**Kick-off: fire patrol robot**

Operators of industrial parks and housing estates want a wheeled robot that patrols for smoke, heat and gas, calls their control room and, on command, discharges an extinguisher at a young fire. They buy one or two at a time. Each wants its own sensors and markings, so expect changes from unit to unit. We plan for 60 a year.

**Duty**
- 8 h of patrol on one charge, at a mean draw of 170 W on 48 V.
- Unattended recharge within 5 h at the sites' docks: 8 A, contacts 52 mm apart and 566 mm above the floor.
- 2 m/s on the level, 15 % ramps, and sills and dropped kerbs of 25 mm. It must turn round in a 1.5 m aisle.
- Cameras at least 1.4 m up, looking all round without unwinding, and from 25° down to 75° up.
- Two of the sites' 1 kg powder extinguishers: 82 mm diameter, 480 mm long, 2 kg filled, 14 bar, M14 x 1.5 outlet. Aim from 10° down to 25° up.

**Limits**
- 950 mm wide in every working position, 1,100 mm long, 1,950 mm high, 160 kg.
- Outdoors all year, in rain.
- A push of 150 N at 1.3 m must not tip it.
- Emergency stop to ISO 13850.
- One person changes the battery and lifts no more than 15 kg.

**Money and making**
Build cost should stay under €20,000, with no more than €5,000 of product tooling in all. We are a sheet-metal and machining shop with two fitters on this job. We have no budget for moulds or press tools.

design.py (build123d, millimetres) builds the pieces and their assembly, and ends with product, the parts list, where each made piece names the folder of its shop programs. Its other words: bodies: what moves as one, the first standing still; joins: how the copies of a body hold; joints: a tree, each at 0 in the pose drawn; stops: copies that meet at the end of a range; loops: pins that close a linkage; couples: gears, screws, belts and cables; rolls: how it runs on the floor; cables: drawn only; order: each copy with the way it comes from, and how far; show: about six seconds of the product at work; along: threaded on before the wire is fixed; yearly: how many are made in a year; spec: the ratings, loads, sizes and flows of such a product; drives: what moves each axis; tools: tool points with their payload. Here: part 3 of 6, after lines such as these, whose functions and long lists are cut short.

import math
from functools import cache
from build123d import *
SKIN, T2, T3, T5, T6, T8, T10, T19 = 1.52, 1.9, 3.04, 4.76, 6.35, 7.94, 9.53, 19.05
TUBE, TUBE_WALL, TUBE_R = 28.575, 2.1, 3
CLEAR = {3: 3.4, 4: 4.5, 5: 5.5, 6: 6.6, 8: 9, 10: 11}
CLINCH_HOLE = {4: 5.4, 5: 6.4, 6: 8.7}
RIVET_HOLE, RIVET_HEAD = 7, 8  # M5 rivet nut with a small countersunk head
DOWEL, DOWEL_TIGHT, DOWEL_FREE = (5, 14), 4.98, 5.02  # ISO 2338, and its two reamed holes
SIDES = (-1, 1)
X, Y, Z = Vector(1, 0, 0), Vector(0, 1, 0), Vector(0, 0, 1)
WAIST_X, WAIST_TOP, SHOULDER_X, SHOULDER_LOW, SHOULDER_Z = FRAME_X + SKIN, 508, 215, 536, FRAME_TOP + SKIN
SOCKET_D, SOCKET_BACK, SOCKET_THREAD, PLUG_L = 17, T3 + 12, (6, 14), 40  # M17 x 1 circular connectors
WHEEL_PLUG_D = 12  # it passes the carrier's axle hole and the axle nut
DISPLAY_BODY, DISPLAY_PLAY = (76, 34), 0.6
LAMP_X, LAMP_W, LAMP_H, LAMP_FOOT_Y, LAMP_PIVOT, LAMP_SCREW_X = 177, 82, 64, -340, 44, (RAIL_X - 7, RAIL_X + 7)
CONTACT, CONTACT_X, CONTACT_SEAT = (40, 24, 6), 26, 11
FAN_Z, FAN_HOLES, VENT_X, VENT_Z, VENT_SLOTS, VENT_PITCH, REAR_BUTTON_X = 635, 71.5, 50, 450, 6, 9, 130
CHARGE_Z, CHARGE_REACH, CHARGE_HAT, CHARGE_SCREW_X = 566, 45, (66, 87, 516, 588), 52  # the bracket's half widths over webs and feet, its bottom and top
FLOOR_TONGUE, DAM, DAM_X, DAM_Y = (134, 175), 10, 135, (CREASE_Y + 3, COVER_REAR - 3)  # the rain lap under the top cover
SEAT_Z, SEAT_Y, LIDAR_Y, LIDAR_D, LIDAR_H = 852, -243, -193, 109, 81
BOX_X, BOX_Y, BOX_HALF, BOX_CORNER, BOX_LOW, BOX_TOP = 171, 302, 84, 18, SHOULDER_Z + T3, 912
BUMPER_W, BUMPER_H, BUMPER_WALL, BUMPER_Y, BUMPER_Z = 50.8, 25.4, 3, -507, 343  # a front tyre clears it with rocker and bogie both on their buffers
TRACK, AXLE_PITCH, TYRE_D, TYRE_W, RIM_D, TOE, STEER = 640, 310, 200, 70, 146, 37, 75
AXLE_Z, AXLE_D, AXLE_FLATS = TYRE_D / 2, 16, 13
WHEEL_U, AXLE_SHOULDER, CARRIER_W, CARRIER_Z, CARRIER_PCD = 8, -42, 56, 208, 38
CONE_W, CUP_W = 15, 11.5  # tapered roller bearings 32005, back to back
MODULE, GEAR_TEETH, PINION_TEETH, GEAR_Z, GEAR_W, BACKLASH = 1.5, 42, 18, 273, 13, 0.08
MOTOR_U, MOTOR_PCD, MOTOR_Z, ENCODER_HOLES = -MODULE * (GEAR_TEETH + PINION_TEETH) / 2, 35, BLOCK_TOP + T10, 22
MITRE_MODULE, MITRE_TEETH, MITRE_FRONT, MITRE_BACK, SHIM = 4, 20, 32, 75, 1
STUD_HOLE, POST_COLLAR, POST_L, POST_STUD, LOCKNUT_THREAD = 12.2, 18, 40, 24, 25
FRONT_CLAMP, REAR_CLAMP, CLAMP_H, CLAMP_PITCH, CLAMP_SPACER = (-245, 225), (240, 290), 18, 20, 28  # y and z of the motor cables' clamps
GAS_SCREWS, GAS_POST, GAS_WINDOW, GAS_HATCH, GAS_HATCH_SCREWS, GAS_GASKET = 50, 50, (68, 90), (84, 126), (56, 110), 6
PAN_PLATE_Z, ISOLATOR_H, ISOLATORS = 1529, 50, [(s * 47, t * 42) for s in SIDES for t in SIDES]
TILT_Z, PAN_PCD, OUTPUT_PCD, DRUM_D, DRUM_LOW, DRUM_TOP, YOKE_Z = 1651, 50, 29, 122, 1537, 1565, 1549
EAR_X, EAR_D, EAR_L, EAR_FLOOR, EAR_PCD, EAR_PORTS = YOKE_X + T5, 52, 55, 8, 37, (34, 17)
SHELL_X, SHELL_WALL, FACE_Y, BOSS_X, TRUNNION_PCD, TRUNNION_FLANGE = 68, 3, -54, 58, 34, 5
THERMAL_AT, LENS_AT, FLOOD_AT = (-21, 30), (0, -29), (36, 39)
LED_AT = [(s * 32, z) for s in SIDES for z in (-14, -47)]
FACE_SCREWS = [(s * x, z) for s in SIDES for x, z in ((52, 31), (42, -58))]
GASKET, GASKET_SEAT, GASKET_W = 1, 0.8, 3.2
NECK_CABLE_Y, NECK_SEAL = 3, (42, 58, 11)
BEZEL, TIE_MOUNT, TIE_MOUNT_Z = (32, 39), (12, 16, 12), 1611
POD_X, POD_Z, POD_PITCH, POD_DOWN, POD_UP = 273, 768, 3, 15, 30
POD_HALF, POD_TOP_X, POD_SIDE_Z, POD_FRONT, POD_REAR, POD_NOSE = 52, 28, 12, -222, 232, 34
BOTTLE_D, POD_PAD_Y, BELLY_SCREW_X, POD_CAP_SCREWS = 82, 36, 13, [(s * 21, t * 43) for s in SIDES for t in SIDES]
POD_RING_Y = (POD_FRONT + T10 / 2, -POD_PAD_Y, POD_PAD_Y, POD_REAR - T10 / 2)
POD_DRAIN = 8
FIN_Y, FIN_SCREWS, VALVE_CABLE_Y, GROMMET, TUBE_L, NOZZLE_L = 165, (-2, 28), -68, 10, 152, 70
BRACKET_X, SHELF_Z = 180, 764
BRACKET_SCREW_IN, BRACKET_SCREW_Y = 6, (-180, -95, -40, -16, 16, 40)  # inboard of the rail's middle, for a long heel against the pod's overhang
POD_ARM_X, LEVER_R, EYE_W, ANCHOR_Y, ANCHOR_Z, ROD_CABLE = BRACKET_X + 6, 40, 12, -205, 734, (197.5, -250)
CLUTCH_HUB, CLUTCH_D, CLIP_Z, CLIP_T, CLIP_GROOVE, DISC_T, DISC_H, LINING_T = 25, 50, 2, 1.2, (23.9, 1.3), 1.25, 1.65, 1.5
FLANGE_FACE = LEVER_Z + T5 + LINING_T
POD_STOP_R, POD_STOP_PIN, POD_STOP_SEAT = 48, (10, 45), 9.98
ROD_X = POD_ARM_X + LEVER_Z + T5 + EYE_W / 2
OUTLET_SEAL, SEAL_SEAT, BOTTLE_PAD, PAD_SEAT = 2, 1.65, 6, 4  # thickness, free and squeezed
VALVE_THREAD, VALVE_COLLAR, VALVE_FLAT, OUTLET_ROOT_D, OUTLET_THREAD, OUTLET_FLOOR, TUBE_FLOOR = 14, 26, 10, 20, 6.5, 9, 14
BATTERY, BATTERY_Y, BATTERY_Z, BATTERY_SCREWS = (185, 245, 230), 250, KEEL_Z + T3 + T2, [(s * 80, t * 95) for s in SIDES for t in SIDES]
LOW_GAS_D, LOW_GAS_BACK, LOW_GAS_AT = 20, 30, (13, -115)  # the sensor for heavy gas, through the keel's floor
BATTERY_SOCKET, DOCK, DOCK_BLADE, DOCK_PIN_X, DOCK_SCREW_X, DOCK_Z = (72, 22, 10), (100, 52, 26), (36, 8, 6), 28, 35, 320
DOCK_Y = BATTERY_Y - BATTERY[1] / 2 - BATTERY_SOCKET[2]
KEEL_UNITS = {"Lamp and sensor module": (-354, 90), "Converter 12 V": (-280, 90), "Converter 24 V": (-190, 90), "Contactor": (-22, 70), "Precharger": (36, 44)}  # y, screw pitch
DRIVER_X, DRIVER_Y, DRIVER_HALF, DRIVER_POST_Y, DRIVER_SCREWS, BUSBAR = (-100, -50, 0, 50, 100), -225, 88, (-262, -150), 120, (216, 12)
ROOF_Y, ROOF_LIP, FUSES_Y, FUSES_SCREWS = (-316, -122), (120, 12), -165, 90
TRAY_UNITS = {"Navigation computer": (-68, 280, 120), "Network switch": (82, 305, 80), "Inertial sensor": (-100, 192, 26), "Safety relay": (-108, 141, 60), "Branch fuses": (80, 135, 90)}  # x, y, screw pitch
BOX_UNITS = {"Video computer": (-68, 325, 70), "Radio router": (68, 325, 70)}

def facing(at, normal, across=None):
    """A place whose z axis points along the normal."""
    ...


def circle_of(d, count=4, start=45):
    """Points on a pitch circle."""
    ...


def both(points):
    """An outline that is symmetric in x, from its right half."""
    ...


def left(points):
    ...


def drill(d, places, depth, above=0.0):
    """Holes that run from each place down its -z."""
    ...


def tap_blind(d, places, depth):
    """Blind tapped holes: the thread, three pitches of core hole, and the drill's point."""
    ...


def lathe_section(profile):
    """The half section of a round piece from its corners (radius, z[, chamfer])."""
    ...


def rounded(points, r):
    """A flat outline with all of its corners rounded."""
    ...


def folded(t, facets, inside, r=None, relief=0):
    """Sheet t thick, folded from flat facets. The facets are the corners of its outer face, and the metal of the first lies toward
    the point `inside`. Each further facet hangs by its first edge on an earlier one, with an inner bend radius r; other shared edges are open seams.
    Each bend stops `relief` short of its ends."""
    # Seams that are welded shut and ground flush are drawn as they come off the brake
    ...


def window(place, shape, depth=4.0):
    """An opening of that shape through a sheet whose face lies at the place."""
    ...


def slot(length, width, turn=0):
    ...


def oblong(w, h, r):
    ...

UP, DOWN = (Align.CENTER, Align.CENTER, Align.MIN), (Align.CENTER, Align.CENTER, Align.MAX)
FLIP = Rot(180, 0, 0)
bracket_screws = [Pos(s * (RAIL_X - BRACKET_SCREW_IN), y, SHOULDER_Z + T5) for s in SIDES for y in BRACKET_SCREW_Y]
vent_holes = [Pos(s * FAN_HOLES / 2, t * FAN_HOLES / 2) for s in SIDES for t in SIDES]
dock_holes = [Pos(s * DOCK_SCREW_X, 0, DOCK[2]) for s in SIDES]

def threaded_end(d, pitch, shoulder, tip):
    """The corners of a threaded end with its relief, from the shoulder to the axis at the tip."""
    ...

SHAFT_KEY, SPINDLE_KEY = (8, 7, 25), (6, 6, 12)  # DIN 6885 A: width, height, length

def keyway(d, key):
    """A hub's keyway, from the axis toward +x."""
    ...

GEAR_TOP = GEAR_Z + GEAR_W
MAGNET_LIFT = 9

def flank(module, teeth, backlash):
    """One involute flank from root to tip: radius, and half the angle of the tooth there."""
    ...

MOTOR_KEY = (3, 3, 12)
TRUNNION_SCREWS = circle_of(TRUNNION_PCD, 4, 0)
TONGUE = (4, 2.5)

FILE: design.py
# Sections of the head's shell: y, half width, top, bottom, half width at the top, at the bottom, and the heights where the sides begin and end
HEAD_ROWS = [(FACE_Y, 61, 58, -72, 40, 38, 30, -48), (-38, SHELL_X, 79, -73, 41, 40, 24, -42), (24, SHELL_X, 79, -72, 41, 40, 24, -42), (52, 60, 62, -56, 37, 36, 20, -32), (70, 42, 36, -32, 27, 27, 12, -16)]


def head_section(row, inset=0.0):
    y, half, top, bottom, top_x, bottom_x, high, low = row
    k = inset / 2
    corners = both([(bottom_x - k, bottom + inset), (half - inset, low + k), (half - inset, high - k), (top_x - k, top - inset)])
    return Plane.XZ.offset(-y) * rounded(corners, 18 - inset)


def face_outline(inset=1.0):
    return Plane.XZ.location.inverse() * head_section((0, *HEAD_ROWS[0][1:]), inset)


face_screws = [facing((x, FACE_Y - T6, z), -Y) for x, z in FACE_SCREWS]
trunnion_places = [facing((0, 0, 0), X * s, Y * s) for s in SIDES]
trunnion_holes = [t * Pos(*p, SHELL_X) for t in trunnion_places for p in TRUNNION_SCREWS]


def make_head_shell():
    inner = [(FACE_Y - 0.01, *HEAD_ROWS[0][1:]), *HEAD_ROWS[1:-1], (HEAD_ROWS[-1][0] - SHELL_WALL, *HEAD_ROWS[-1][1:])]
    with BuildPart() as room:
        loft([head_section(row, SHELL_WALL + (row[0] > 40)) for row in inner], ruled=True)
        drill(TRUNNION_PCD + 10, [t * Pos(0, 0, SHELL_X) for t in trunnion_places], SHELL_X - BOSS_X)
        with Locations(*[(x + math.copysign(6, x), FACE_Y + 5, z + math.copysign(2, z)) for x, z in FACE_SCREWS]):
            Box(21, 12, 13, mode=Mode.SUBTRACT)
    with BuildPart() as shell:
        loft([head_section(row) for row in HEAD_ROWS], ruled=True)
        add(room.part, mode=Mode.SUBTRACT)
        extrude(Plane.XZ.offset(-FACE_Y) * (face_outline(-2) - face_outline(GASKET_W + 0.1)), GASKET_SEAT, dir=Y, mode=Mode.SUBTRACT)  # the screws' bosses stay as stops
        drill(20.1, [facing((SHELL_X, 0, 0), X)], 2 * SHELL_X)
        drill(CLEAR[3], trunnion_holes, SHELL_X - BOSS_X)
        drill(4, [p * Pos(0, 0, -T6) for p in face_screws], 8)
    return shell.part


# Windows of the face plate: middle, diameter of the glass or lamp, diameter of the opening behind it
FACE_WINDOWS = [(THERMAL_AT, 46, 26), (LENS_AT, 37, 30), (FLOOD_AT, 22, 18), *[(p, 16, 12) for p in LED_AT]]
WINDOW_DEPTH = 2
CAMERA_HOLES = [(THERMAL_AT[0] + s * 20, THERMAL_AT[1] + s * 20) for s in SIDES] + [(LENS_AT[0], LENS_AT[1] + s * 25) for s in SIDES]


def make_face_gasket():
    with BuildPart() as gasket:
        with BuildSketch():
            add(face_outline(0))
            add(face_outline(GASKET_W), mode=Mode.SUBTRACT)
        extrude(amount=GASKET)
    return gasket.part


def make_lens_bezel():
    with BuildPart() as bezel:
        with BuildSketch():
            Circle(BEZEL[1] / 2)
            Circle(BEZEL[0] / 2, mode=Mode.SUBTRACT)
        extrude(amount=SKIN)
    return bezel.part


def make_face_plate():
    """z points forward from its back."""
    with BuildPart() as plate:
        extrude(face_outline(), T6, dir=Z)
        chamfer(plate.edges().group_by(Axis.Z)[-1], 1.5)
        for at, glass, opening in FACE_WINDOWS:
            drill(glass + 0.2, [Pos(*at, T6)], WINDOW_DEPTH)
            drill(opening + 0.2, [Pos(*at, T6)], T6)
        drill(CLEAR[3], [Pos(*p, T6) for p in FACE_SCREWS], T6)
        tap_blind(3, [Pos(*p) * FLIP for p in CAMERA_HOLES], 3.8)
    return plate.part


# ---------------------------------------------------------------- pods, about their pivots
def pod_outline(inset=0.0):
    a, b = POD_HALF - inset, inset * 0.55
    return both([(POD_TOP_X - b, -a), (a, b / 2 - POD_SIDE_Z), (a, POD_SIDE_Z - b / 2), (POD_TOP_X - b, a)])


def pod_wall(a, b):
    return [(a[0], POD_FRONT, a[1]), (a[0], POD_REAR, a[1]), (b[0], POD_REAR, b[1]), (b[0], POD_FRONT, b[1])]


pod_top_screws = [Pos(0, y, POD_HALF) for y in POD_RING_Y[::3]]
pod_belly_screws = [Pos(s * BELLY_SCREW_X, y, -POD_HALF) * FLIP for y in POD_RING_Y[::3] for s in SIDES]
pod_side_holes = [facing((s * POD_HALF, y, 0), X * s) for s in SIDES for y in POD_RING_Y[1:3]]
pod_drains = [Pos(0, y - (T10 + POD_DRAIN) / 2, -POD_HALF) * FLIP for y in POD_RING_Y[1:]]
fin_screws = [Pos(0, FIN_Y + y, POD_HALF - SKIN) * FLIP for y in FIN_SCREWS]


def make_pod_tray():
    o = pod_outline()
    half = [pod_wall(o[0], o[1]), pod_wall(o[1], (POD_HALF, POD_SIDE_Z - 1))]
    with BuildPart() as sleeve:
        add(folded(SKIN, [pod_wall(o[-1], o[0]), *half, *map(left, half)], (0, 0, 0)))
        drill(CLEAR[4], pod_belly_screws, 2)
        drill(CLEAR[5], pod_side_holes, 2)
        drill(POD_DRAIN, pod_drains, 2)  # what rains in through the lid's slots leaves at the low end of each bay between the rings
        drill(GROMMET, [facing((s * POD_HALF, VALVE_CABLE_Y, 0), X * s) for s in SIDES], 2)  # valve cable on one side, vent on the other
    return sleeve.part


def make_pod_lid():
    o = pod_outline()
    wing = pod_wall(o[3], o[2])
    with BuildPart() as sleeve:
        add(folded(SKIN, [pod_wall(o[3], o[4]), wing, left(wing)], (0, 0, 0)))
        with BuildSketch(Plane.XY.offset(POD_HALF)), Locations((0, -55)):
            with GridLocations(35, 26, 2, 10):
                RectangleRounded(7, 12, 2)
            SlotOverall(84, 5, rotation=90)
        extrude(amount=-SKIN, mode=Mode.SUBTRACT)
        drill(CLEAR[4], pod_top_screws, 2)
        drill(CLEAR[3], fin_screws, 2)
    return sleeve.part


def make_pod_ring():
    half = POD_HALF - SKIN
    with BuildPart() as ring:
        with BuildSketch():
            add(rounded(pod_outline(SKIN), 3))
            Circle(BOTTLE_D / 2 + 0.6, mode=Mode.SUBTRACT)
            with Locations((0, POD_SIDE_Z - 1)):  # the valve's lead lies here while the bottle slides past
                SlotOverall(BOTTLE_D + 7, 6, mode=Mode.SUBTRACT)
            with Locations(*POD_CAP_SCREWS):
                Circle(2, mode=Mode.SUBTRACT)
        extrude(amount=T10 / 2, both=True)
        drill(4, [facing((0, half, 0), Y), *[facing((s * BELLY_SCREW_X, -half, 0), -Y) for s in SIDES]], 13)
        drill(5, [facing((s * half, 0, 0), X * s) for s in SIDES], 11)
    return ring.part


NOSE_SEAT, NOSE_WALL = 24, 5


def valve_collar(play=0.0):
    """Its flat keeps the bottle the right way up."""
    with BuildSketch() as sketch:
        Circle(VALVE_COLLAR / 2 + play)
        with Locations((0, VALVE_FLAT + play)):
            Rectangle(VALVE_COLLAR, VALVE_COLLAR, align=(Align.CENTER, Align.MIN), mode=Mode.SUBTRACT)
    return sketch.face()


def make_pod_nose():
    """z points forward from the sleeve's end. It is clamped between valve and outlet, and is the grip by which the bottle is drawn out forward."""
    with BuildPart() as nose:
        extrude(rounded(pod_outline(), 3), 5, dir=Z)
        loft([Pos(0, 0, 5) * rounded(pod_outline(), 3), Pos(0, 0, POD_NOSE) * rounded([(x * 0.72, y * 0.72) for x, y in pod_outline()], 3)], ruled=True)
        drill(60, [Pos(0, 0, POD_NOSE)], POD_NOSE - NOSE_SEAT)
        with Locations((0, 0, 0)):
            Cone(39, 29, NOSE_SEAT - NOSE_WALL, align=UP, mode=Mode.SUBTRACT)
        with Locations((0, 0, NOSE_SEAT - NOSE_WALL)):
            Cylinder(VALVE_COLLAR / 2 + 5, 8, align=DOWN)
        extrude(Pos(0, 0, NOSE_SEAT - NOSE_WALL) * valve_collar(0.25), 8, dir=-Z, mode=Mode.SUBTRACT)
        drill(OUTLET_ROOT_D + 0.4, [Pos(0, 0, NOSE_SEAT)], 6)
        drill(7, [Pos(*p, NOSE_SEAT) for p in circle_of(48, 8, 22.5)], 6)
        drill(CLEAR[4], [Pos(*p, 5) for p in POD_CAP_SCREWS], 5)
        drill(8.5, [Pos(*p, POD_NOSE) for p in POD_CAP_SCREWS], POD_NOSE - 5)
    return nose.part


def make_pod_cap():
    with BuildPart() as cap:
        with BuildSketch():
            add(rounded(pod_outline(), 3))
            Circle(20, mode=Mode.SUBTRACT)
            with Locations(*POD_CAP_SCREWS):
                Circle(CLEAR[4] / 2, mode=Mode.SUBTRACT)
        extrude(amount=T3)
    return cap.part


def make_pod_fin():
    with BuildPart() as fin:
        with BuildSketch():
            Polygon((-55, 0), (40, 0), (40, 24), (28, 24), (-55, 3), align=None)
            fillet([v for v in vertices() if v.Y > 10], 4)
        extrude(amount=T6 / 2, both=True)
        tap_blind(3, [facing((y, 0, 0), -Y) for y in FIN_SCREWS], 6)
    return fin.part


# Both outlets screw onto the valve's M14 x 1.5 spigot until their root stands on its collar; the spigot then squeezes a flat seal on the floor.
OUTLET_CORE = VALVE_THREAD - 1.5
OUTLET_ROOT = [(4, OUTLET_FLOOR), (OUTLET_CORE / 2, OUTLET_FLOOR), (OUTLET_CORE / 2, OUTLET_THREAD), (VALVE_THREAD / 2, OUTLET_THREAD), (VALVE_THREAD / 2, -NOSE_WALL),
               (OUTLET_ROOT_D / 2, -NOSE_WALL, 0.5), (OUTLET_ROOT_D / 2, 0)]
SPRAY_TUBE = [*OUTLET_ROOT, (17.5, 0, 0.5), (17.5, TUBE_L, 1), (14.5, TUBE_L, 0.5), (14.5, TUBE_FLOOR), (4, TUBE_FLOOR)]
SPRAY_NOZZLE = [*OUTLET_ROOT, (15.5, 0, 0.5), (15.5, 12), (13, 16), (13, NOZZLE_L, 1), (10, NOZZLE_L), (4, NOZZLE_L - 14)]
muzzle_screw = Rot(0, 0, 150) * facing((17.5, 0, TUBE_L - 8), X)  # takes the tether of a dust cap


def make_spray_tube():
    with BuildPart() as outlet:
        revolve(lathe_section(SPRAY_TUBE), Axis.Z)
        drill(3, [muzzle_screw], 5)
    return outlet.part


def make_spray_nozzle():
    with BuildPart() as outlet:
        revolve(lathe_section(SPRAY_NOZZLE), Axis.Z)
    return outlet.part


POD_ARM_L, POD_BUSH, ARM_END_R, LEVER_END_R = POD_X - POD_HALF - POD_ARM_X, (16, 22), 10, 9
POD_NUT_SEAT = (21, POD_ARM_L - POD_BUSH[1] + 0.3)
PAD_GRIP = POD_ARM_L - FLANGE_FACE


def lozenge(r, reach, ends):
    """The clutch's round, drawn out along x to a radius r at each of these ends."""
    big, slant = CLUTCH_D / 2, math.acos((CLUTCH_D / 2 - r) / reach)
    c, s = math.cos(slant), math.sin(slant)
    with BuildSketch() as sketch:
        Circle(big)
        for way in ends:
            add(Face(Wire.make_polygon([(way * x, way * y) for x, y in ((big * c, -big * s), (reach + r * c, -r * s), (reach + r * c, r * s), (big * c, big * s))])))
            with Locations((way * reach, 0)):
                Circle(r)
    return sketch.face()


def make_pod_arm():
    """z runs outward from its inner face. The lever's clutch sits on its hub, and the stop pin in whichever end lies to the rear."""
    with BuildPart() as arm:
        extrude(Pos(0, 0, FLANGE_FACE) * lozenge(ARM_END_R, POD_STOP_R, SIDES), PAD_GRIP, dir=Z)
        groove, width = CLIP_GROOVE
        revolve(lathe_section([(0, 0), (CLUTCH_HUB / 2, 0, 0.3), (CLUTCH_HUB / 2, CLIP_Z), (groove / 2, CLIP_Z), (groove / 2, CLIP_Z + width), (CLUTCH_HUB / 2, CLIP_Z + width),
                               (CLUTCH_HUB / 2, FLANGE_FACE), (0, FLANGE_FACE)]), Axis.Z)
        drill(POD_BUSH[0], [Pos(0, 0, POD_ARM_L)], POD_ARM_L)
        drill(POD_NUT_SEAT[0], [Pos(0, 0, POD_ARM_L)], POD_NUT_SEAT[1])
        drill(CLEAR[5], [Pos(s * POD_PAD_Y, 0, POD_ARM_L) for s in SIDES], PAD_GRIP)
        drill(POD_STOP_SEAT, [Pos(s * POD_STOP_R, 0, POD_ARM_L) for s in SIDES], PAD_GRIP)
    return arm.part


def make_pod_lever():
    """Turns the arm by friction alone: the disc spring's 1550 N press it on the lining, and it slips at 16 N m, or 450 N in the push rod."""
    with BuildPart() as lever:
        extrude(lozenge(LEVER_END_R, LEVER_R, [1]), T5, dir=Z)
        drill(CLUTCH_HUB + 0.3, [Pos(0, 0, T5)], T5)
        drill(8, [Pos(LEVER_R, 0, T5)], T5)
    return lever.part


# The pivot and the anchor pin stand on the bracket by their collars. Each journal ends in a thread for a washer and a lock nut.
POD_JOURNAL, POD_STUD, ANCHOR_STUD, ROD_THREAD = POD_ARM_X - BRACKET_X + POD_BUSH[1] + 0.2, 21, 18, 10
ANCHOR_END, LEVER_END = ROD_X + EYE_W / 2 - BRACKET_X, T5 + EYE_W
POD_PIVOT = [*threaded_end(12, 1.5, 0, -POD_STUD)[::-1], (12, 0, 0.5), (12, 5, 0.3), (5.98, 5), (5.98, POD_JOURNAL, 0.5), *threaded_end(8, 1.25, POD_JOURNAL, POD_JOURNAL + 12)]
ANCHOR_PIN = [*threaded_end(10, 1.5, 0, -ANCHOR_STUD)[::-1], (9, 0, 0.5), (9, ANCHOR_END - EYE_W, 0.5), (3.98, ANCHOR_END - EYE_W), (3.98, ANCHOR_END, 0.3), *threaded_end(6, 1, ANCHOR_END, ANCHOR_END + ROD_THREAD)]
LEVER_PIN = [(0, -2.5), (7, -2.5, 0.5), (7, 0, 0.3), (3.98, 0), (3.98, LEVER_END, 0.3), *threaded_end(6, 1, LEVER_END, LEVER_END + ROD_THREAD)]

def make_pod_pivot():
    with BuildPart() as pivot:
        revolve(lathe_section(POD_PIVOT), Axis.Z)
        drill(3, [facing((12, 0, 2.5), X)], 4)  # for a hook spanner
    return pivot.part


def make_anchor_pin():
    with BuildPart() as pin:
        revolve(lathe_section(ANCHOR_PIN), Axis.Z)
        drill(4, [facing((9, 0, (ANCHOR_END - EYE_W) / 2), X)], 18)  # for a tommy bar
    return pin.part


def make_lever_pin():
    with BuildPart() as pin:
        revolve(lathe_section(LEVER_PIN), Axis.Z)
    return pin.part


def stop_window():
    """The arm's stop pin meets its ends; a pad screw goes in through it. x runs to the rear from the pivot."""
    r = POD_STOP_PIN[0] / 2
    with BuildSketch() as sector:
        with BuildLine():
            arcs = [CenterArc((0, 0), radius, -POD_UP, POD_UP + POD_DOWN) for radius in (POD_PAD_Y - 1, POD_STOP_R + 1)]
            for end in (0, 1):
                Line(arcs[0] @ end, arcs[1] @ end)
        make_face()
        offset(amount=r)
    return sector.face()


def pod_bracket():
    front, rear, x = -228, 68, BRACKET_X
    a, b, c, d = (x, front, SHOULDER_Z), (x, rear, SHOULDER_Z), (x, -84, SHELF_Z - T5), (x, front, SHELF_Z - T5)
    ear = [(rear, POD_Z + 16), (rear - 14, POD_Z + 30), (32, POD_Z + 27), (-10, POD_Z + 19), (-20, POD_Z + 10), (-36, 752), (-74, 750)]
    facets = [[a, b, *[(x, y, z) for y, z in ear], c, d], [a, b, (148, rear, SHOULDER_Z), (148, front, SHOULDER_Z)], [c, d, (SHOULDER_X + 2, front, d[2]), (SHOULDER_X + 2, c[1], c[2])]]
    with BuildPart() as bracket:
        add(folded(T5, facets, (0, 0, 750), 7))
        drill(CLEAR[5], bracket_screws[len(BRACKET_SCREW_Y):], T5)
        drill(STUD_HOLE, [facing((x, 0, POD_Z), X)], T5)
        drill(10.2, [facing((x, ANCHOR_Y, ANCHOR_Z), X)], T5)
        window(facing((x, 0, POD_Z), X, Y), stop_window(), 6)
        window(Pos(ROD_X + 2, front + 14, SHELF_Z), slot(15, 9), 6)
    return bracket.part


def make_right_pod_bracket():
    shape = pod_bracket()
    with BuildPart() as bracket:
        add(shape)
    return bracket.part


def make_left_pod_bracket():
    shape = pod_bracket()
    with BuildPart() as bracket:
        add(shape)
        mirror(about=Plane.YZ, mode=Mode.REPLACE)
    return bracket.part


# ---------------------------------------------------------------- standard parts
CAP_HEAD = {3: (5.5, 2.5), 4: (7, 3), 5: (8.5, 4), 6: (10, 5), 8: (13, 6)}  # diameter, key
BUTTON_HEAD = {3: (5.7, 2), 4: (7.6, 2.5), 5: (9.5, 3), 6: (10.5, 4), 6.35: (11.1, 4)}
BEARINGS = {6205: (25, 33.6, 52, 15), 6803: (17, 19.9, 26, 5)}  # bore, inner ring, outside, width


def hexagon(across, z, height, mode=Mode.ADD):
    corners = [(*p, z) for p in circle_of(across / math.cos(math.pi / 6), 6, 0)]
    extrude(Face(Wire.make_polygon(corners)), height, dir=Z, mode=mode)


@cache
def round_part(*profile):
    with BuildPart() as part:
        revolve(lathe_section(profile), Axis.Z)
    return part.part


def ring(bore, outside, z0, z1):
    return round_part((bore / 2, z0), (outside / 2, z0), (outside / 2, z1), (bore / 2, z1))


@cache
def cap_screw(d, length):
    head, key = CAP_HEAD[d]
    with BuildPart() as screw:
        revolve(lathe_section([(0, -length), (d / 2, -length), (d / 2, 0), (head / 2, 0), (head / 2, d, d / 12), (0, d)]), Axis.Z)
        hexagon(key, d * 0.45, d, Mode.SUBTRACT)
    return screw.part


@cache
def button_screw(d, length):
    head, key = BUTTON_HEAD[d]
    high = 0.55 * d
    with BuildPart() as screw:
        with BuildSketch(Plane.XZ):
            with BuildLine():
                Polyline((key * 0.6, high), (0, high), (0, -length), (d / 2, -length), (d / 2, 0), (head / 2, 0), (head / 2, high * 0.15))
                RadiusArc((head / 2, high * 0.15), (key * 0.6, high), -head * 0.6)
            make_face()
        revolve(axis=Axis.Z)
        hexagon(key, high * 0.35, d, Mode.SUBTRACT)
    return screw.part


@cache
def nut(d, across, high, collar=0.0):
    with BuildPart() as part:
        hexagon(across, 0, high)
        edge = across * 0.062
        revolve(lathe_section([(0, 0), (across / 2, 0), (across * 0.58, edge), (across * 0.58, high - edge), (across / 2, high), (0, high)]), Axis.Z, mode=Mode.INTERSECT)
        if collar:
            with Locations((0, 0, high)):
                Cone(across * 0.47, across * 0.4, collar, align=UP)
        Cylinder(d / 2, 100, mode=Mode.SUBTRACT)
    return part.part


def clinch_nut(d):
    body, high = {4: (7.9, 2), 5: (8.7, 2), 6: (11, 4)}[d]
    return round_part((d / 2, -0.9), (CLINCH_HOLE[d] / 2, -0.9), (CLINCH_HOLE[d] / 2, 0), (body / 2, 0), (body / 2, high), (d / 2, high))


def rivet_nut():
    """As set in a frame tube."""
    r, head = RIVET_HOLE / 2, RIVET_HEAD / 2
    return round_part((2.8, 0), (head, 0), (r, r - head), (r, -TUBE_WALL), (4.3, -TUBE_WALL), (4.3, -3.5), (r, -3.5), (r, -10), (2.5, -10), (2.5, -3.5), (2.8, -3.5))


def inner_ring(number):
    bore, shoulder, _, width = BEARINGS[number]
    return round_part((bore / 2, 0, 0.3), (shoulder / 2, 0), (shoulder / 2, width), (bore / 2, width, 0.3))


def outer_ring(number):
    _, shoulder, outside, width = BEARINGS[number]
    return round_part((shoulder / 2 + 0.3, 0), (outside / 2, 0, 0.3), (outside / 2, width, 0.3), (shoulder / 2 + 0.3, width))


def bearing_cone():
    """The inner ring of a 32005 with its rollers; the large end lies on z = 0."""
    return round_part((12.5, 0, 0.3), (17.5, 0), (17.5, 1.5), (21.3, CONE_W - CUP_W), (18.4, CONE_W - 1.5), (16, CONE_W - 1.5), (16, CONE_W), (12.5, CONE_W, 0.3))


def bearing_cup():
    return round_part((21.35, CONE_W - CUP_W), (23.5, CONE_W - CUP_W, 0.3), (23.5, CONE_W, 0.3), (18.02, CONE_W))


def dowel(d=DOWEL[0], length=DOWEL[1]):
    return round_part((0, 0), (d / 2, 0, 0.5), (d / 2, length, 0.5), (0, length))


@cache
def parallel_key(size):
    with BuildPart() as key:
        extrude(slot(size[2], size[0]), size[1])
    return key.part


@cache
def gland(d, across, high, cable, thread):
    with BuildPart() as part:
        hexagon(across, 0, high * 0.14)
        r = across * 0.555
        revolve(lathe_section([(0, -thread), (d / 2, -thread), (d / 2, high * 0.22), (r, high * 0.22), (r, high * 0.76), (d * 0.475, high), (0, high)]), Axis.Z)
        Cylinder(cable / 2, 100, mode=Mode.SUBTRACT)
    return part.part


def keel_socket():
    r, (floor, rim) = SOCKET_D / 2, SOCKET_THREAD
    return round_part((0, -SOCKET_BACK), (r, -SOCKET_BACK), (r, -T3 - 3), (r + 3, -T3 - 3), (r + 3, -T3), (r, -T3), (r, rim, 0.5), (6, rim), (6, floor), (0, floor))


def lead_plug():
    r, (floor, rim) = SOCKET_D / 2, SOCKET_THREAD
    return round_part((0, floor), (5.9, floor), (5.9, rim), (r, rim), (r, floor), (r + 2, floor, 0.5), (r + 2, 20, 0.5), (r, 20), (r, PLUG_L - 8), (5.5, PLUG_L), (0, PLUG_L))


def wheel_plug():
    r, floor = WHEEL_PLUG_D / 2, SOCKET_THREAD[0]
    return round_part((0, floor), (r, floor, 0.5), (r, PLUG_L - 10), (4.5, PLUG_L), (0, PLUG_L))


@cache
def circlip():
    with BuildPart() as clip:
        with BuildSketch():
            with Locations((0, -0.6)):
                Circle(CLIP_GROOVE[0] / 2 + 2.4)
            with Locations(*[(s * 3.2, 15) for s in SIDES]):
                Circle(2.8)
                Circle(1, mode=Mode.SUBTRACT)
            Circle(CLIP_GROOVE[0] / 2, mode=Mode.SUBTRACT)
            Rectangle(1.6, 20, align=(Align.CENTER, Align.MIN), mode=Mode.SUBTRACT)
        extrude(amount=CLIP_T)
    return clip.part


def disc_spring():
    """As fitted: 1.2 lower than it is free."""
    return round_part((12.7, 0), (CLUTCH_D / 2, DISC_H - DISC_T), (CLUTCH_D / 2, DISC_H), (12.7, DISC_T))


@cache
def rain_dam():
    """Runs along both decks and across the tongue of the box's floor, inside the top cover's walls."""
    (front, rear), step = DAM_Y, FLOOR_TONGUE[1]
    side = [(front, SHOULDER_Z), (step, SHOULDER_Z), (step, BOX_LOW), (rear, BOX_LOW), (rear, BOX_LOW + DAM), (step - DAM, BOX_LOW + DAM), (step - 2 * DAM, SHOULDER_Z + DAM), (front, SHOULDER_Z + DAM)]
    with BuildPart() as dam:
        with BuildSketch(Plane.YZ):
            Polygon(*side, align=None)
        extrude(amount=DAM_X, both=True)
        with Locations((0, rear - DAM, SHOULDER_Z)):
            Box(2 * (DAM_X - DAM), rear - front, 2 * DAM, align=(Align.CENTER, Align.MAX, Align.MIN), mode=Mode.SUBTRACT)
    return dam.part


def grommet(d=GROMMET, grip=SKIN):
    r = d / 2
    return round_part((r - 2, -grip - 1.5), (r + 1, -grip - 1.5), (r + 1, -grip), (r, -grip), (r, 0), (r + 2, 0), (r + 2, 1.5, 0.7), (r - 2, 1.5))


@cache
def twin_clamp():
    with BuildPart() as clamp:
        extrude(oblong(CLAMP_PITCH + 14, 16, 2), CLAMP_H, dir=Z)
        drill(7.1, [facing((s * CLAMP_PITCH / 2, 8, CLAMP_H / 2), Y) for s in SIDES], 16)
        drill(CLEAR[6], [Pos(0, 0, CLAMP_H)], CLAMP_H)
    return clamp.part


def bush(bore, outside, length, flange, lip):
    """A flanged plain bearing; its flange lies under z = 0."""
    return round_part((bore / 2, -lip), (flange / 2, -lip), (flange / 2, 0), (outside / 2, 0), (outside / 2, length, 0.3), (bore / 2, length))


@cache
def hexagon_post(d, height, thread):
    with BuildPart() as post:
        hexagon(2 * d, 0, height)
        Cylinder(d / 2, thread, align=DOWN)
        drill(d, [Pos(0, 0, height)], thread)
    return post.part


def sponge_band(outline, width, height):
    """Runs round the outside of an outline."""
    with BuildPart() as band:
        extrude(Face(outline.outer_wire().offset_2d(width), [outline.outer_wire()]), height, dir=Z)
    return band.part


@cache
def neck_plug():
    with BuildPart() as plug:
        Cylinder(7.6, 10, align=UP)
        drill(3.5, [Pos(0, s * NECK_CABLE_Y, 10) for s in SIDES], 10)
    return plug.part


@cache
def mitre_gear():
    """Module 4, 20 teeth, hardened; the origin is the apex of its pitch cone. The shim behind each is chosen in the welded frame, for 0.16 of backlash."""
    pitch, root2 = MITRE_MODULE * MITRE_TEETH / 2, math.sqrt(2)
    cone, inner = pitch * root2, 1 - 18 / (pitch * root2)
    tip = (pitch + MITRE_MODULE / root2, pitch - MITRE_MODULE / root2)
    side = flank(MITRE_MODULE, MITRE_TEETH * root2, BACKLASH)
    gap = [(r, s * (math.pi / MITRE_TEETH - a * root2)) for s in SIDES for r, a in [*side, (side[-1][0] + 1, side[-1][1])][::s]]
    points = [Vector(r / root2 * math.cos(a), r / root2 * math.sin(a), pitch - (r - cone) / root2) for r, a in gap]
    space = Solid.make_loft([Wire.make_polygon([p * (k * 2 * pitch / (p.X + p.Z)) for p in points]) for k in (0.6, 1.08)], ruled=True)
    with BuildPart() as gear:
        revolve(lathe_section([(12.5, MITRE_FRONT, 0.5), (2 * pitch * inner - MITRE_FRONT, MITRE_FRONT), (tip[0] * inner, tip[1] * inner), tip, (34, 46), (32, 46), (32, MITRE_BACK, 1), (12.5, MITRE_BACK, 0.5)]), Axis.Z)
        add([Rot(0, 0, k * 360 / MITRE_TEETH) * space for k in range(MITRE_TEETH)], mode=Mode.SUBTRACT)
        keyway(25, SHAFT_KEY)
        drill(6, [facing((32, 0, 60), X)], 17)
    return gear.part


# ---------------------------------------------------------------- bought drives
HUB_FACE_Z, AXLE_END = TYRE_W / 2 - 5, AXLE_SHOULDER - T8 - 21
TREAD_BLOCKS, TREAD_DEPTH = 26, 3


@cache
def tyre():
    """z is the axle, and points outward."""
    r, w = TYRE_D / 2, TYRE_W / 2
    with BuildPart() as rubber:
        with BuildSketch(Plane.XZ) as section:
            with Locations(((r + RIM_D / 2) / 2, 0)):
                Rectangle(r - RIM_D / 2, TYRE_W)
            fillet(section.vertices().group_by(Axis.X)[-1], 18)
            with Locations(*[(r, z) for z in (-16, 0, 16)]):
                Rectangle(2 * TREAD_DEPTH, 2.4, mode=Mode.SUBTRACT)
        revolve(axis=Axis.Z)
        for row, z in enumerate((-w + 9.5, -8, 8, w - 9.5)):
            lean = Rot(18 * (-1) ** row, 0, 0) if abs(z) < 10 else Rot(0, math.copysign(32, -z), 0)
            with Locations(*[Rot(0, 0, (k + 0.25 + row % 2 / 2) * 360 / TREAD_BLOCKS) * Pos(r + 2.4 - (abs(z) > 10) * 3, 0, z) * lean for k in range(TREAD_BLOCKS)]):
                Box(10, 3, 16.4 if abs(z) < 10 else 26, mode=Mode.SUBTRACT)
    return rubber.part


@cache
def hub_rotor():
    r, w = RIM_D / 2, HUB_FACE_Z
    with BuildPart() as rotor:
        revolve(lathe_section([(12.05, -w), (r - 8, -w), (r - 5, -w - 3), (r, -w - 3), (r, w + 3), (r - 5, w + 3), (r - 9, w - 1), (34, w + 1), (28, w + 5), (0, w + 5), (0, w - 4), (12.05, w - 4),
                               (12.05, w - 14), (22, w - 14), (22, w - 6), (r - 10, w - 6), (r - 10, 6 - w), (22, 6 - w), (22, 14 - w), (12.05, 14 - w)]), Axis.Z)
        drill(7, [Pos(*p, w + 3) for p in circle_of(112, 6)], 5)
    return rotor.part


@cache
def hub_stator():
    r, w = RIM_D / 2 - 10.6, HUB_FACE_Z
    with BuildPart() as stator:
        revolve(lathe_section([(0, AXLE_END), (AXLE_D / 2, AXLE_END, 0.8), (AXLE_D / 2, AXLE_SHOULDER), (12, AXLE_SHOULDER), (12, -4), (r - 20, -4), (r - 20, -19), (r, -19), (r, 19), (r - 20, 19), (r - 20, 4), (12, 4), (12, w - 4.2), (0, w - 4.2)]), Axis.Z)
        with Locations(*[(s * (AXLE_FLATS / 2 + 2), 0, AXLE_SHOULDER) for s in SIDES]):
            Box(4, AXLE_D, 30, align=DOWN, mode=Mode.SUBTRACT)
        drill(7.4, [Pos(0, 0, AXLE_END) * FLIP], 12)
    return stator.part


MOTOR_H, MOTOR_SOCKET_Z, ENCODER_H = 80, (22, 38), 24


@cache
def steering_motor():
    with BuildPart() as case:
        revolve(lathe_section([(6.05, -2), (12.48, -2), (12.48, 0), (21, 0), (21, 46), (20, 46), (20, 48), (21.5, 48), (21.5, MOTOR_H, 2), (0, MOTOR_H), (0, 12.2), (6.05, 12.2)]), Axis.Z)
        with Locations(*[(s * 22, 0, z) for s, z in zip(SIDES, MOTOR_SOCKET_Z)]):
            Box(12, 12, 14)
        drill(4, [Pos(*p) * FLIP for p in circle_of(MOTOR_PCD)], 9)
    return case.part


@cache
def motor_shaft():
    top, low = GEAR_TOP + 1 - MOTOR_Z, GEAR_Z - MOTOR_Z
    with BuildPart() as shaft:
        revolve(lathe_section([(0, low), (4.985, low, 0.5), (4.985, top), (6, top), (6, 12), (0, 12)]), Axis.Z)
        with Locations((4.6, 0, (top + low) / 2)):
            Box(*MOTOR_KEY)
    return shaft.part


@cache
def steering_encoder():
    with BuildPart() as puck:
        Cylinder(17, ENCODER_H, align=UP)
        extrude(slot(2 * ENCODER_HOLES + 8, 12, 90), 3)
        drill(16, [FLIP], MAGNET_LIFT)
        drill(CLEAR[3], [Pos(0, s * ENCODER_HOLES, 3) for s in SIDES], 3)
    return puck.part


PAN_CASE_H, OUTPUT_TOP, SLIP_HOLES = 41, DRUM_LOW + 2 - PAN_PLATE_Z, 11


@cache
def pan_case():
    with BuildPart() as case:
        revolve(lathe_section([(7.2, -PAN_CASE_H), (30, -PAN_CASE_H, 1), (30, 0), (19.05, 0), (19.05, -20.2), (9.05, -20.2), (9.05, -33.2), (7.2, -33.2)]), Axis.Z)
        with Locations((0, 0, -19), (0, 0, -32)), PolarLocations(30, 12, 15):
            Box(5, 9, 9, mode=Mode.SUBTRACT)
        drill(4, [Pos(*p) for p in circle_of(PAN_PCD)], 8)
        drill(3, [Pos(s * SLIP_HOLES, 0, -PAN_CASE_H) * FLIP for s in SIDES], 7)
    return case.part


@cache
def pan_output():
    with BuildPart() as output:
        revolve(lathe_section([(7, -33), (9, -33), (9, -20), (18.98, -20), (18.98, OUTPUT_TOP, 0.3), (7, OUTPUT_TOP)]), Axis.Z)
        drill(4, [Pos(*p, OUTPUT_TOP) for p in circle_of(OUTPUT_PCD)], 13)
    return output.part


@cache
def slip_ring_case():
    with BuildPart() as case:
        revolve(lathe_section([(0, -24), (6.25, -24), (6.25, -2.5), (14.5, -2.5), (14.5, 0), (3.05, 0), (3.05, -18.2), (0, -18.2)]), Axis.Z)
        drill(CLEAR[3], [Pos(s * SLIP_HOLES, 0) for s in SIDES], 3)
    return case.part


@cache
def tilt_case():
    with BuildPart() as case:
        Cylinder(22, 2.5, align=UP)
        Cylinder(15, 38, align=UP)
        drill(16.1, [FLIP], 16.2)
        drill(CLEAR[3], [Pos(*p, 2.5) for p in circle_of(EAR_PCD)], 2.5)
    return case.part


@cache
def tilt_output():
    with BuildPart() as shaft:
        Cylinder(8, 16, align=UP)
        Box(15, TONGUE[0] - 0.04, TONGUE[1] + 0.3, align=DOWN)
    return shaft.part


ROD_RUN = Vector(0, -ANCHOR_Y, POD_Z - LEVER_R - ANCHOR_Z)  # the levers hang plumb
ROD_TUBE = 165


@cache
def push_rod_case():
    """z runs from the anchor's eye toward the rod."""
    with BuildPart() as case:
        Cylinder(8, EYE_W - 0.4, rotation=(0, 90, 0))
        Box(10, 14, 12, align=UP)
        extrude(Pos(0, 0, 11) * oblong(32, 38, 8), 62, dir=Z)
        with Locations((0, 0, ROD_TUBE)):
            Cylinder(11, ROD_TUBE - 11, align=DOWN)
        Cylinder(4, 50, rotation=(0, 90, 0), mode=Mode.SUBTRACT)
        drill(12.1, [Pos(0, 0, ROD_TUBE)], ROD_TUBE - 70)
    return case.part


@cache
def push_rod():
    with BuildPart() as rod:
        with Locations((0, 0, ROD_RUN.length - 11)):
            Cylinder(6, 100, align=DOWN)
            Box(10, 6, 6, align=UP)
        with Locations((0, 0, ROD_RUN.length)):
            Cylinder(8, EYE_W - 0.4, rotation=(0, 90, 0))
            Cylinder(4, 20, rotation=(0, 90, 0), mode=Mode.SUBTRACT)
    return rod.part


# ---------------------------------------------------------------- bought sensors, lamps and equipment
LIDAR_WINDOW = (19, 67)


@cache
def lidar_body():
    r, (low, high) = LIDAR_D / 2, LIDAR_WINDOW
    with BuildPart() as body:
        revolve(lathe_section([(0, 0), (r, 0, 1.5), (r, low), (42, low), (42, high), (r, high), (r, LIDAR_H, 3), (40, LIDAR_H), (39, LIDAR_H - 1), (0, LIDAR_H - 1)]), Axis.Z)
        with Locations(*[(s * 32, 0, 0) for s in SIDES]):
            Cylinder(2, 3, align=DOWN)
        drill(6.35, [FLIP], 10)
    return body.part


LAMP_FRONT, LAMP_LENS = -16, (68, 46)
lens_screws = [facing((s * 19, LAMP_FRONT, t * 27.5), -Y) for s in SIDES for t in SIDES]


@cache
def lamp_housing():
    """About its pivot; it shines toward -y."""
    with BuildPart() as lamp:
        with BuildSketch(Plane.YZ):
            Polygon((LAMP_FRONT, -LAMP_H / 2), (2, -LAMP_H / 2), (22, -19), (30, -8), (30, 14), (20, LAMP_H / 2 - 3), (2, LAMP_H / 2), (LAMP_FRONT, LAMP_H / 2), align=None)
            fillet(vertices(), 3)
        extrude(amount=LAMP_W / 2, both=True)
        with Locations(*[(0, 32, z) for z in (-12, -4, 4, 12, 20)], (0, 12, LAMP_H / 2 + 3)):
            Box(LAMP_W - 12, 30, 4, mode=Mode.SUBTRACT)
        with Locations((0, -4, LAMP_H / 2), (0, 6, LAMP_H / 2 - 1)):
            Box(LAMP_W - 12, 3, 4, mode=Mode.SUBTRACT)
        extrude(facing((0, LAMP_FRONT, 0), -Y, X) * oblong(*LAMP_LENS, 4), -9, mode=Mode.SUBTRACT)
        drill(4.5, lens_screws, 1.5)
        drill(5, [facing((s * LAMP_W / 2, 0, 0), X * s) for s in SIDES], 10)
    return lamp.part


@cache
def lens_screw():
    """Only its head shows."""
    with BuildPart() as screw:
        revolve(lathe_section([(0, -1.5), (2.2, -1.5), (2.2, 0.8, 0.4), (0, 0.8)]), Axis.Z)
        hexagon(2, -0.4, 2, Mode.SUBTRACT)
    return screw.part


@cache
def lamp_reflector():
    with BuildPart() as reflector:
        extrude(facing((0, LAMP_FRONT + 1, 0), -Y, X) * oblong(*LAMP_LENS, 4), -8)
        with Locations(facing((0, LAMP_FRONT + 1, 0), Y, X)), GridLocations(22, 22, 3, 2):
            Cone(10.3, 3, 7, align=UP, mode=Mode.SUBTRACT)
    return reflector.part


DETECTOR_FRONT, DETECTOR_REAR = -128, 84


def detector_section(y, grow=0.0):
    w = 55 + grow
    with BuildSketch() as section:
        with BuildLine():
            Polyline((-w, 55), (-w, 24), (18 - w, 6 - grow), (w - 18, 6 - grow), (w, 24), (w, 55))
            EllipticalCenterArc((0, 55), w, 44 + grow, start_angle=0, arc_size=180)
        make_face()
        fillet(section.vertices().filter_by(lambda v: v.Y < 30), 14)
    return Plane.XZ.offset(-y) * section.face()


def detector_pane(y):
    return Plane.XZ.offset(-y) * rounded(both([(44, 31), (44, 76), (24, 91)]), 8)


@cache
def detector_body():
    """The origin is the middle of its foot."""
    with BuildPart() as body:
        extrude(detector_section(DETECTOR_FRONT + 10, -2), DETECTOR_REAR - DETECTOR_FRONT - 20, dir=Y)
        for y in (DETECTOR_FRONT, DETECTOR_REAR - 10):
            extrude(detector_section(y), 10, dir=Y)
            extrude(Plane.XZ.offset(-y) * Pos(0, 50) * slot(128, 17), 10, dir=Y)
        Box(64, 50, 9, align=UP)
        extrude(detector_pane(DETECTOR_FRONT), 6, dir=Y, mode=Mode.SUBTRACT)
        drill(6, [facing((s * x, DETECTOR_FRONT, z), -Y) for s in SIDES for x, z in ((55, 50), (29, 17))], 3)
        drill(34, [facing((-18, DETECTOR_FRONT + 6, 50), -Y)], 8)
        drill(5, [Pos(s * 22, 0) * FLIP for s in SIDES], 10)
    return body.part


@cache
def detector_window():
    with BuildPart() as pane:
        extrude(detector_pane(DETECTOR_FRONT + 3), 3, dir=Y)
    return pane.part


@cache
def detector_shade():
    with BuildPart() as shade:
        extrude(detector_section(DETECTOR_FRONT - 34, 6), 150, dir=Y)
        extrude(detector_section(DETECTOR_FRONT - 34, 4.5), 150, dir=Y, mode=Mode.SUBTRACT)
        split(bisect_by=Plane.XY.offset(62))
        split(bisect_by=Plane((0, DETECTOR_FRONT - 34, 100), z_dir=(0, 1, 0.6)))
        with Locations((0, DETECTOR_FRONT + 40, 96.5), (0, DETECTOR_FRONT + 100, 96.5)):
            Cylinder(6, 7.5, align=UP)
        extrude(detector_section(DETECTOR_FRONT + 10, -2), 200, dir=Y, mode=Mode.SUBTRACT)
    return shade.part


@cache
def camera(barrel, size, length, holes):
    """A camera block that hangs behind the face plate by a flange with two ears."""
    with BuildPart() as block:
        Cylinder(barrel / 2, T6 - WINDOW_DEPTH - 0.5, align=UP)
        Cylinder(barrel / 2 + 3, 14, align=DOWN)
        extrude(slot(2 * math.hypot(*holes) + 7, 12, math.degrees(math.atan2(holes[1], holes[0]))), -3)
        extrude(Pos(0, 0, -14) * oblong(size, size, 6), length - 14, dir=-Z)
        drill(barrel - 6, [Pos(0, 0, T6)], WINDOW_DEPTH + 3)
        drill(CLEAR[3], [Pos(s * holes[0], s * holes[1]) for s in SIDES], 3)
    return block.part


def face_lamp(lens, body):
    return round_part((0, -16), (body / 2, -16), (body / 2, 0), (lens / 2, 0), (lens / 2, WINDOW_DEPTH), (lens / 2 - 1.5, WINDOW_DEPTH), (lens / 4, WINDOW_DEPTH + 1.2), (0, WINDOW_DEPTH + 1.5))


VALVE_SHOULDER = NOSE_SEAT - NOSE_WALL - POD_FRONT
VALVE_SOCKET = (0, 28, 129)


@cache
def extinguisher():
    """z points forward. It hangs in the nose by its valve; the pad on the pod's cap keeps its foot from rattling."""
    r, foot, tip = BOTTLE_D / 2, PAD_SEAT - POD_REAR, NOSE_SEAT + OUTLET_FLOOR - SEAL_SEAT - POD_FRONT
    spigot = [(9, VALVE_SHOULDER), (VALVE_THREAD / 2, VALVE_SHOULDER), (VALVE_THREAD / 2, VALVE_SHOULDER + 9), (5.9, VALVE_SHOULDER + 9), (5.9, tip)]
    with BuildPart() as bottle:
        with BuildSketch(Plane.XZ) as section:
            Polygon((0, foot), (r, foot), (r, 70), (14, 70), (14, 125), (20, 125), (20, 185), (9, 195), *spigot, (0, tip), align=None)
            outer = section.vertices().group_by(Axis.X)[-1].sort_by(Axis.Y)
            fillet(outer[1], 26)
            fillet(section.vertices().group_by(Axis.X)[-1].sort_by(Axis.Y)[0], 6)
        revolve(axis=Axis.Z)
        with Locations((0, 16, 155)):
            Box(30, 38, 36)
        with Locations(VALVE_SOCKET):
            Box(13, 12, 8, align=UP)
        extrude(Pos(0, 0, VALVE_SHOULDER) * valve_collar(), 12, dir=-Z)
        drill(6, [Pos(0, 0, tip)], tip - 200)
    return bottle.part


@cache
def scanner():
    with BuildPart() as body:
        revolve(lathe_section([(0, 0), (36, 0), (36, 8, 1.5), (20, 10), (41, 48), (41, 56, 3), (0, 58)]), Axis.Z)
        drill(3, [Pos(s * 25, 6) * FLIP for s in SIDES], 7)
    return body.part


@cache
def display_case():
    """z points forward from the console's face."""
    with BuildPart() as case:
        extrude(oblong(94, 48, 4), 5, dir=Z)
        chamfer(case.edges().group_by(Axis.Z)[-1], 2)
        Box(*DISPLAY_BODY, 13, align=DOWN)
        with Locations((0, 0, 5)):
            Box(68, 26, 3, align=DOWN, mode=Mode.SUBTRACT)
    return case.part


@cache
def block(w, d, h):
    with BuildPart() as part:
        Box(w, d, h, align=UP)
    return part.part


def socket_places(name):
    """The mouths of a boxed unit's sockets: along the front of its top, up its front face, and along the rear of its top."""
    (_, d, h), across, high, _ = EQUIPMENT[name]
    return [Pos(x, 9 - d / 2, h + 6) for x in across] + [facing((0, -d / 2 - 6, z), -Y, X) for z in high] + [Pos(x, d / 2 - 9, h + 6) for x in REAR_SOCKETS.get(name, ())]


def unit_threads(name):
    """Two M4 threads underneath; a motor driver also has its two supply terminals."""
    return [Pos(*[s * p / 2 for p in SCREW_PITCH[name]]) * FLIP for s in SIDES] + socket_places(name)[-2:] * (name == "Motor driver")


def boxed(name):
    """A boxed unit with keyed sockets, and fins on top."""
    (w, d, h), _, _, fins = EQUIPMENT[name]
    with BuildPart() as unit:
        extrude(oblong(w, d, 3), h, dir=Z)
        if fins:
            with Locations((0, 20, h)), GridLocations((w - 8) / fins, 1, fins, 1):
                Box((w - 8) / fins - 2.5, d, 16, mode=Mode.SUBTRACT)
        with Locations(*socket_places(name)):
            Box(13, 12, 8, align=DOWN)
        drill(4, unit_threads(name), 9)
    return unit.part


@cache
def battery():
    """Its socket is in front, and its folding handle behind."""
    with BuildPart() as pack:
        extrude(oblong(*BATTERY[:2], 5), BATTERY[2], dir=Z)
        chamfer(pack.edges().group_by(Axis.Z)[0], 2)
        mouth = facing((0, DOCK_Y - BATTERY_Y, DOCK_Z - BATTERY_Z), -Y, X)
        with Locations(mouth):
            Box(*BATTERY_SOCKET, align=DOWN)
            Box(*[side + 0.2 for side in DOCK_BLADE], align=DOWN, mode=Mode.SUBTRACT)
        drill(6.2, [mouth * Pos(s * DOCK_PIN_X, 0) for s in SIDES], 15)
        with Locations(facing((0, BATTERY[1] / 2, BATTERY[2] / 2), Y, X)):
            Box(120, 20, 12, align=UP)
            Box(100, 20, 7, align=UP, mode=Mode.SUBTRACT)
        drill(6, [Pos(*p) * FLIP for p in BATTERY_SCREWS], 12)
    return pack.part


@cache
def battery_dock():
    """The battery plugs itself in as it is pushed home: two pointed pins centre the floating insert, and the contact of the remote switch makes last and breaks first."""
    with BuildPart() as body:
        Box(*DOCK, align=UP)
        Box(*DOCK_BLADE, align=DOWN)
        with Locations(*[(s * DOCK_PIN_X, 0, -8) for s in SIDES]):
            Cylinder(3, 8, align=UP)
            Cone(0.8, 3, 6, align=DOWN)
        drill(5, dock_holes, 10)
    return body.part


@cache
def fan():
    with BuildPart() as frame:
        extrude(oblong(80, 80, 4), 25, dir=-Z)
        drill(74, [Pos()], 25)
        with Locations((0, 0, -3)):
            Cylinder(16, 22, align=DOWN)
        with Locations((0, 0, -12)), PolarLocations(25, 7):
            Box(21, 15, 1.2, rotation=(40, 0, 0))
        with Locations((0, 0, -23)):
            Box(78, 4, 2, align=DOWN)
        drill(4, [Pos(s * FAN_HOLES / 2, t * FAN_HOLES / 2) for s in SIDES for t in SIDES], 10)
    return frame.part


@cache
def louvre():
    """Its slats fall outward, toward +y."""
    with BuildPart() as grille:
        extrude(oblong(88, 88, 5), 3, dir=Z)
        extrude(oblong(62, 76, 4), 9, dir=Z)
        with GridLocations(1, VENT_PITCH, 1, VENT_SLOTS):
            Box(56, 4.6, 36, rotation=(-45, 0, 0), mode=Mode.SUBTRACT)
        drill(CLEAR[4], [p * FLIP for p in vent_holes], 3)
    return grille.part


@cache
def charge_block():
    with BuildPart() as body:
        extrude(oblong(120, 40, 6), 14, dir=Z)
        Box(70, 16, 8, align=DOWN)
        with Locations(*[(s * CONTACT_X, 0, CONTACT_SEAT) for s in SIDES]):
            Box(*CONTACT, align=UP, mode=Mode.SUBTRACT)
        drill(4, [Pos(s * CHARGE_SCREW_X, 0) * FLIP for s in SIDES], 9)
    return body.part


@cache
def speaker():
    with BuildPart() as basket:
        extrude(slot(92, 22), -3.2)
        revolve(lathe_section([(0, -8), (8, -10), (27, 0), (32, 0), (32, -4), (18, -18), (18, -32), (0, -32)]), Axis.Z)
        drill(CLEAR[4], [Pos(s * 40, 0) for s in SIDES], 4)
    return basket.part


@cache
def bumper_plug():
    with BuildPart() as plug:
        extrude(oblong(BUMPER_W, BUMPER_H, 4), 5, dir=Z)
        chamfer(plug.edges().group_by(Axis.Z)[-1], 2)
        extrude(oblong(BUMPER_W - 2 * BUMPER_WALL, BUMPER_H - 2 * BUMPER_WALL, 1.5), 14, dir=-Z)
    return plug.part


def stem(d, length, *head):
    """A round panel part: its threaded stem lies under z = 0, its head is given from the stem outward."""
    return round_part((0, -length), (d / 2, -length), (d / 2, 0), *head)


stop_button = lambda: stem(22, 42, (15, 0), (15, 18), (10, 18), (10, 31), (20, 31), (20, 41), (14, 46), (0, 48))
key_switch = lambda: stem(22, 40, (15, 0), (15, 5, 2), (9, 5), (9, 14, 1), (0, 14))
brake_knob = lambda: stem(22, 42, (15, 0), (15, 25), (10, 25), (10, 38), (20, 38), (20, 48), (14, 53), (0, 55))
dock_camera = lambda: stem(22, 30, (14, 0), (14, 8, 2), (7, 8), (5, 10), (0, 11))
cheek_switch = lambda: stem(12, 20, (9, 0), (9, 4, 1.5), (5.5, 4), (5.5, 10, 1.5), (0, 10))
spot_lamp = lambda: stem(6, 9, (13, 0), (13, 6), (15, 8), (15, 20), (24, 28), (24, 38, 2), (13, 38), (13, 35), (0, 35))
drop_sensor = lambda: stem(18, 8, (14, 0), (14, 8), (11, 8), (11, 38), (14, 38), (14, 46), (11, 46), (11, 58), (12.5, 58), (12.5, 68, 3), (0, 68))
range_sensor = lambda: stem(12, 8, (9, 0), (9, 5), (7, 5), (7, 14), (11, 14), (11, 22, 2), (0, 22))
antenna = lambda: stem(12, 12, (32, 0), (32, 9), (24, 17), (0, 19))
low_gas_sensor = lambda: stem(LOW_GAS_D, LOW_GAS_BACK, (16, 0), (16, 18, 2), (10, 18), (10, 15), (0, 15))
vent_plug = lambda: stem(8, 3, (4.5, 0), (4.5, 8), (6, 8), (6, 20, 1), (0, 20))
isolator = lambda: round_part((3, 0), (13, 0), (13, 3), (12, 5), (12, ISOLATOR_H - 5), (13, ISOLATOR_H - 3), (13, ISOLATOR_H), (3, ISOLATOR_H), (3, ISOLATOR_H + 5), (0, ISOLATOR_H + 5), (0, 9), (3, 9))

SCREW_PITCH = {name: (row[-1], 0) for name, row in (KEEL_UNITS | TRAY_UNITS | BOX_UNITS).items()} | {"Motor driver": (0, DRIVER_SCREWS), "Gas sensor": (GAS_SCREWS, 0), "Fuse block": (FUSES_SCREWS, 0)}
REAR_SOCKETS = {"Lamp and sensor module": (-52, 52, -39, 39, 13), "Navigation computer": (0, -60, 40, 60, -20), "Contactor": (0,), "Network switch": (0,)}
# Boxed units: size, sockets on top (x), sockets in front (z), fins
EQUIPMENT = {
    "Lamp and sensor module": ((124, 40, 24), range(-52, 53, 13), (), 0),
    "Fuse block": ((110, 36, 34), (38, 25, 12, -12, -25, -38), (), 0),
    "Precharger": ((60, 36, 22), (0,), (), 0),
    "Contactor": ((84, 46, 56), (-24, 0, 24), (), 0),
    "Converter 24 V": ((110, 70, 32), (-30, 0, 30), (), 12),
    "Converter 12 V": ((110, 70, 32), (-30, 30), (), 12),
    "Motor driver": ((31, 150, 97), (-8, 8), (24, 44, 64, 84), 4),
    "Navigation computer": ((150, 120, 56), range(-60, 61, 20), (), 18),
    "Network switch": ((110, 70, 30), range(-40, 41, 20), (), 0),
    "Inertial sensor": ((40, 36, 22), (0,), (), 0),
    "Safety relay": ((80, 50, 70), range(-28, 29, 14), (), 0),
    "Branch fuses": ((124, 36, 30), range(-52, 53, 13), (), 0),
    "Video computer": ((130, 100, 50), (-30, 0, 30), (), 16),
    "Radio router": ((110, 80, 30), (-25, 25, 0), (), 0),
    "Gas sensor": ((64, 50, 70), (), (20,), 0),
}

# ---------------------------------------------------------------- where every copy stands; left comes before right, front before rear
def each(outer, inner):
    return [a * b for a in outer for b in inner]

def up(places, z):
    return [p * Pos(0, 0, z) for p in places]


def behind(places, z):
    """The far face of what a screw passes through."""
    return [p * Pos(0, 0, -z) * FLIP for p in places]
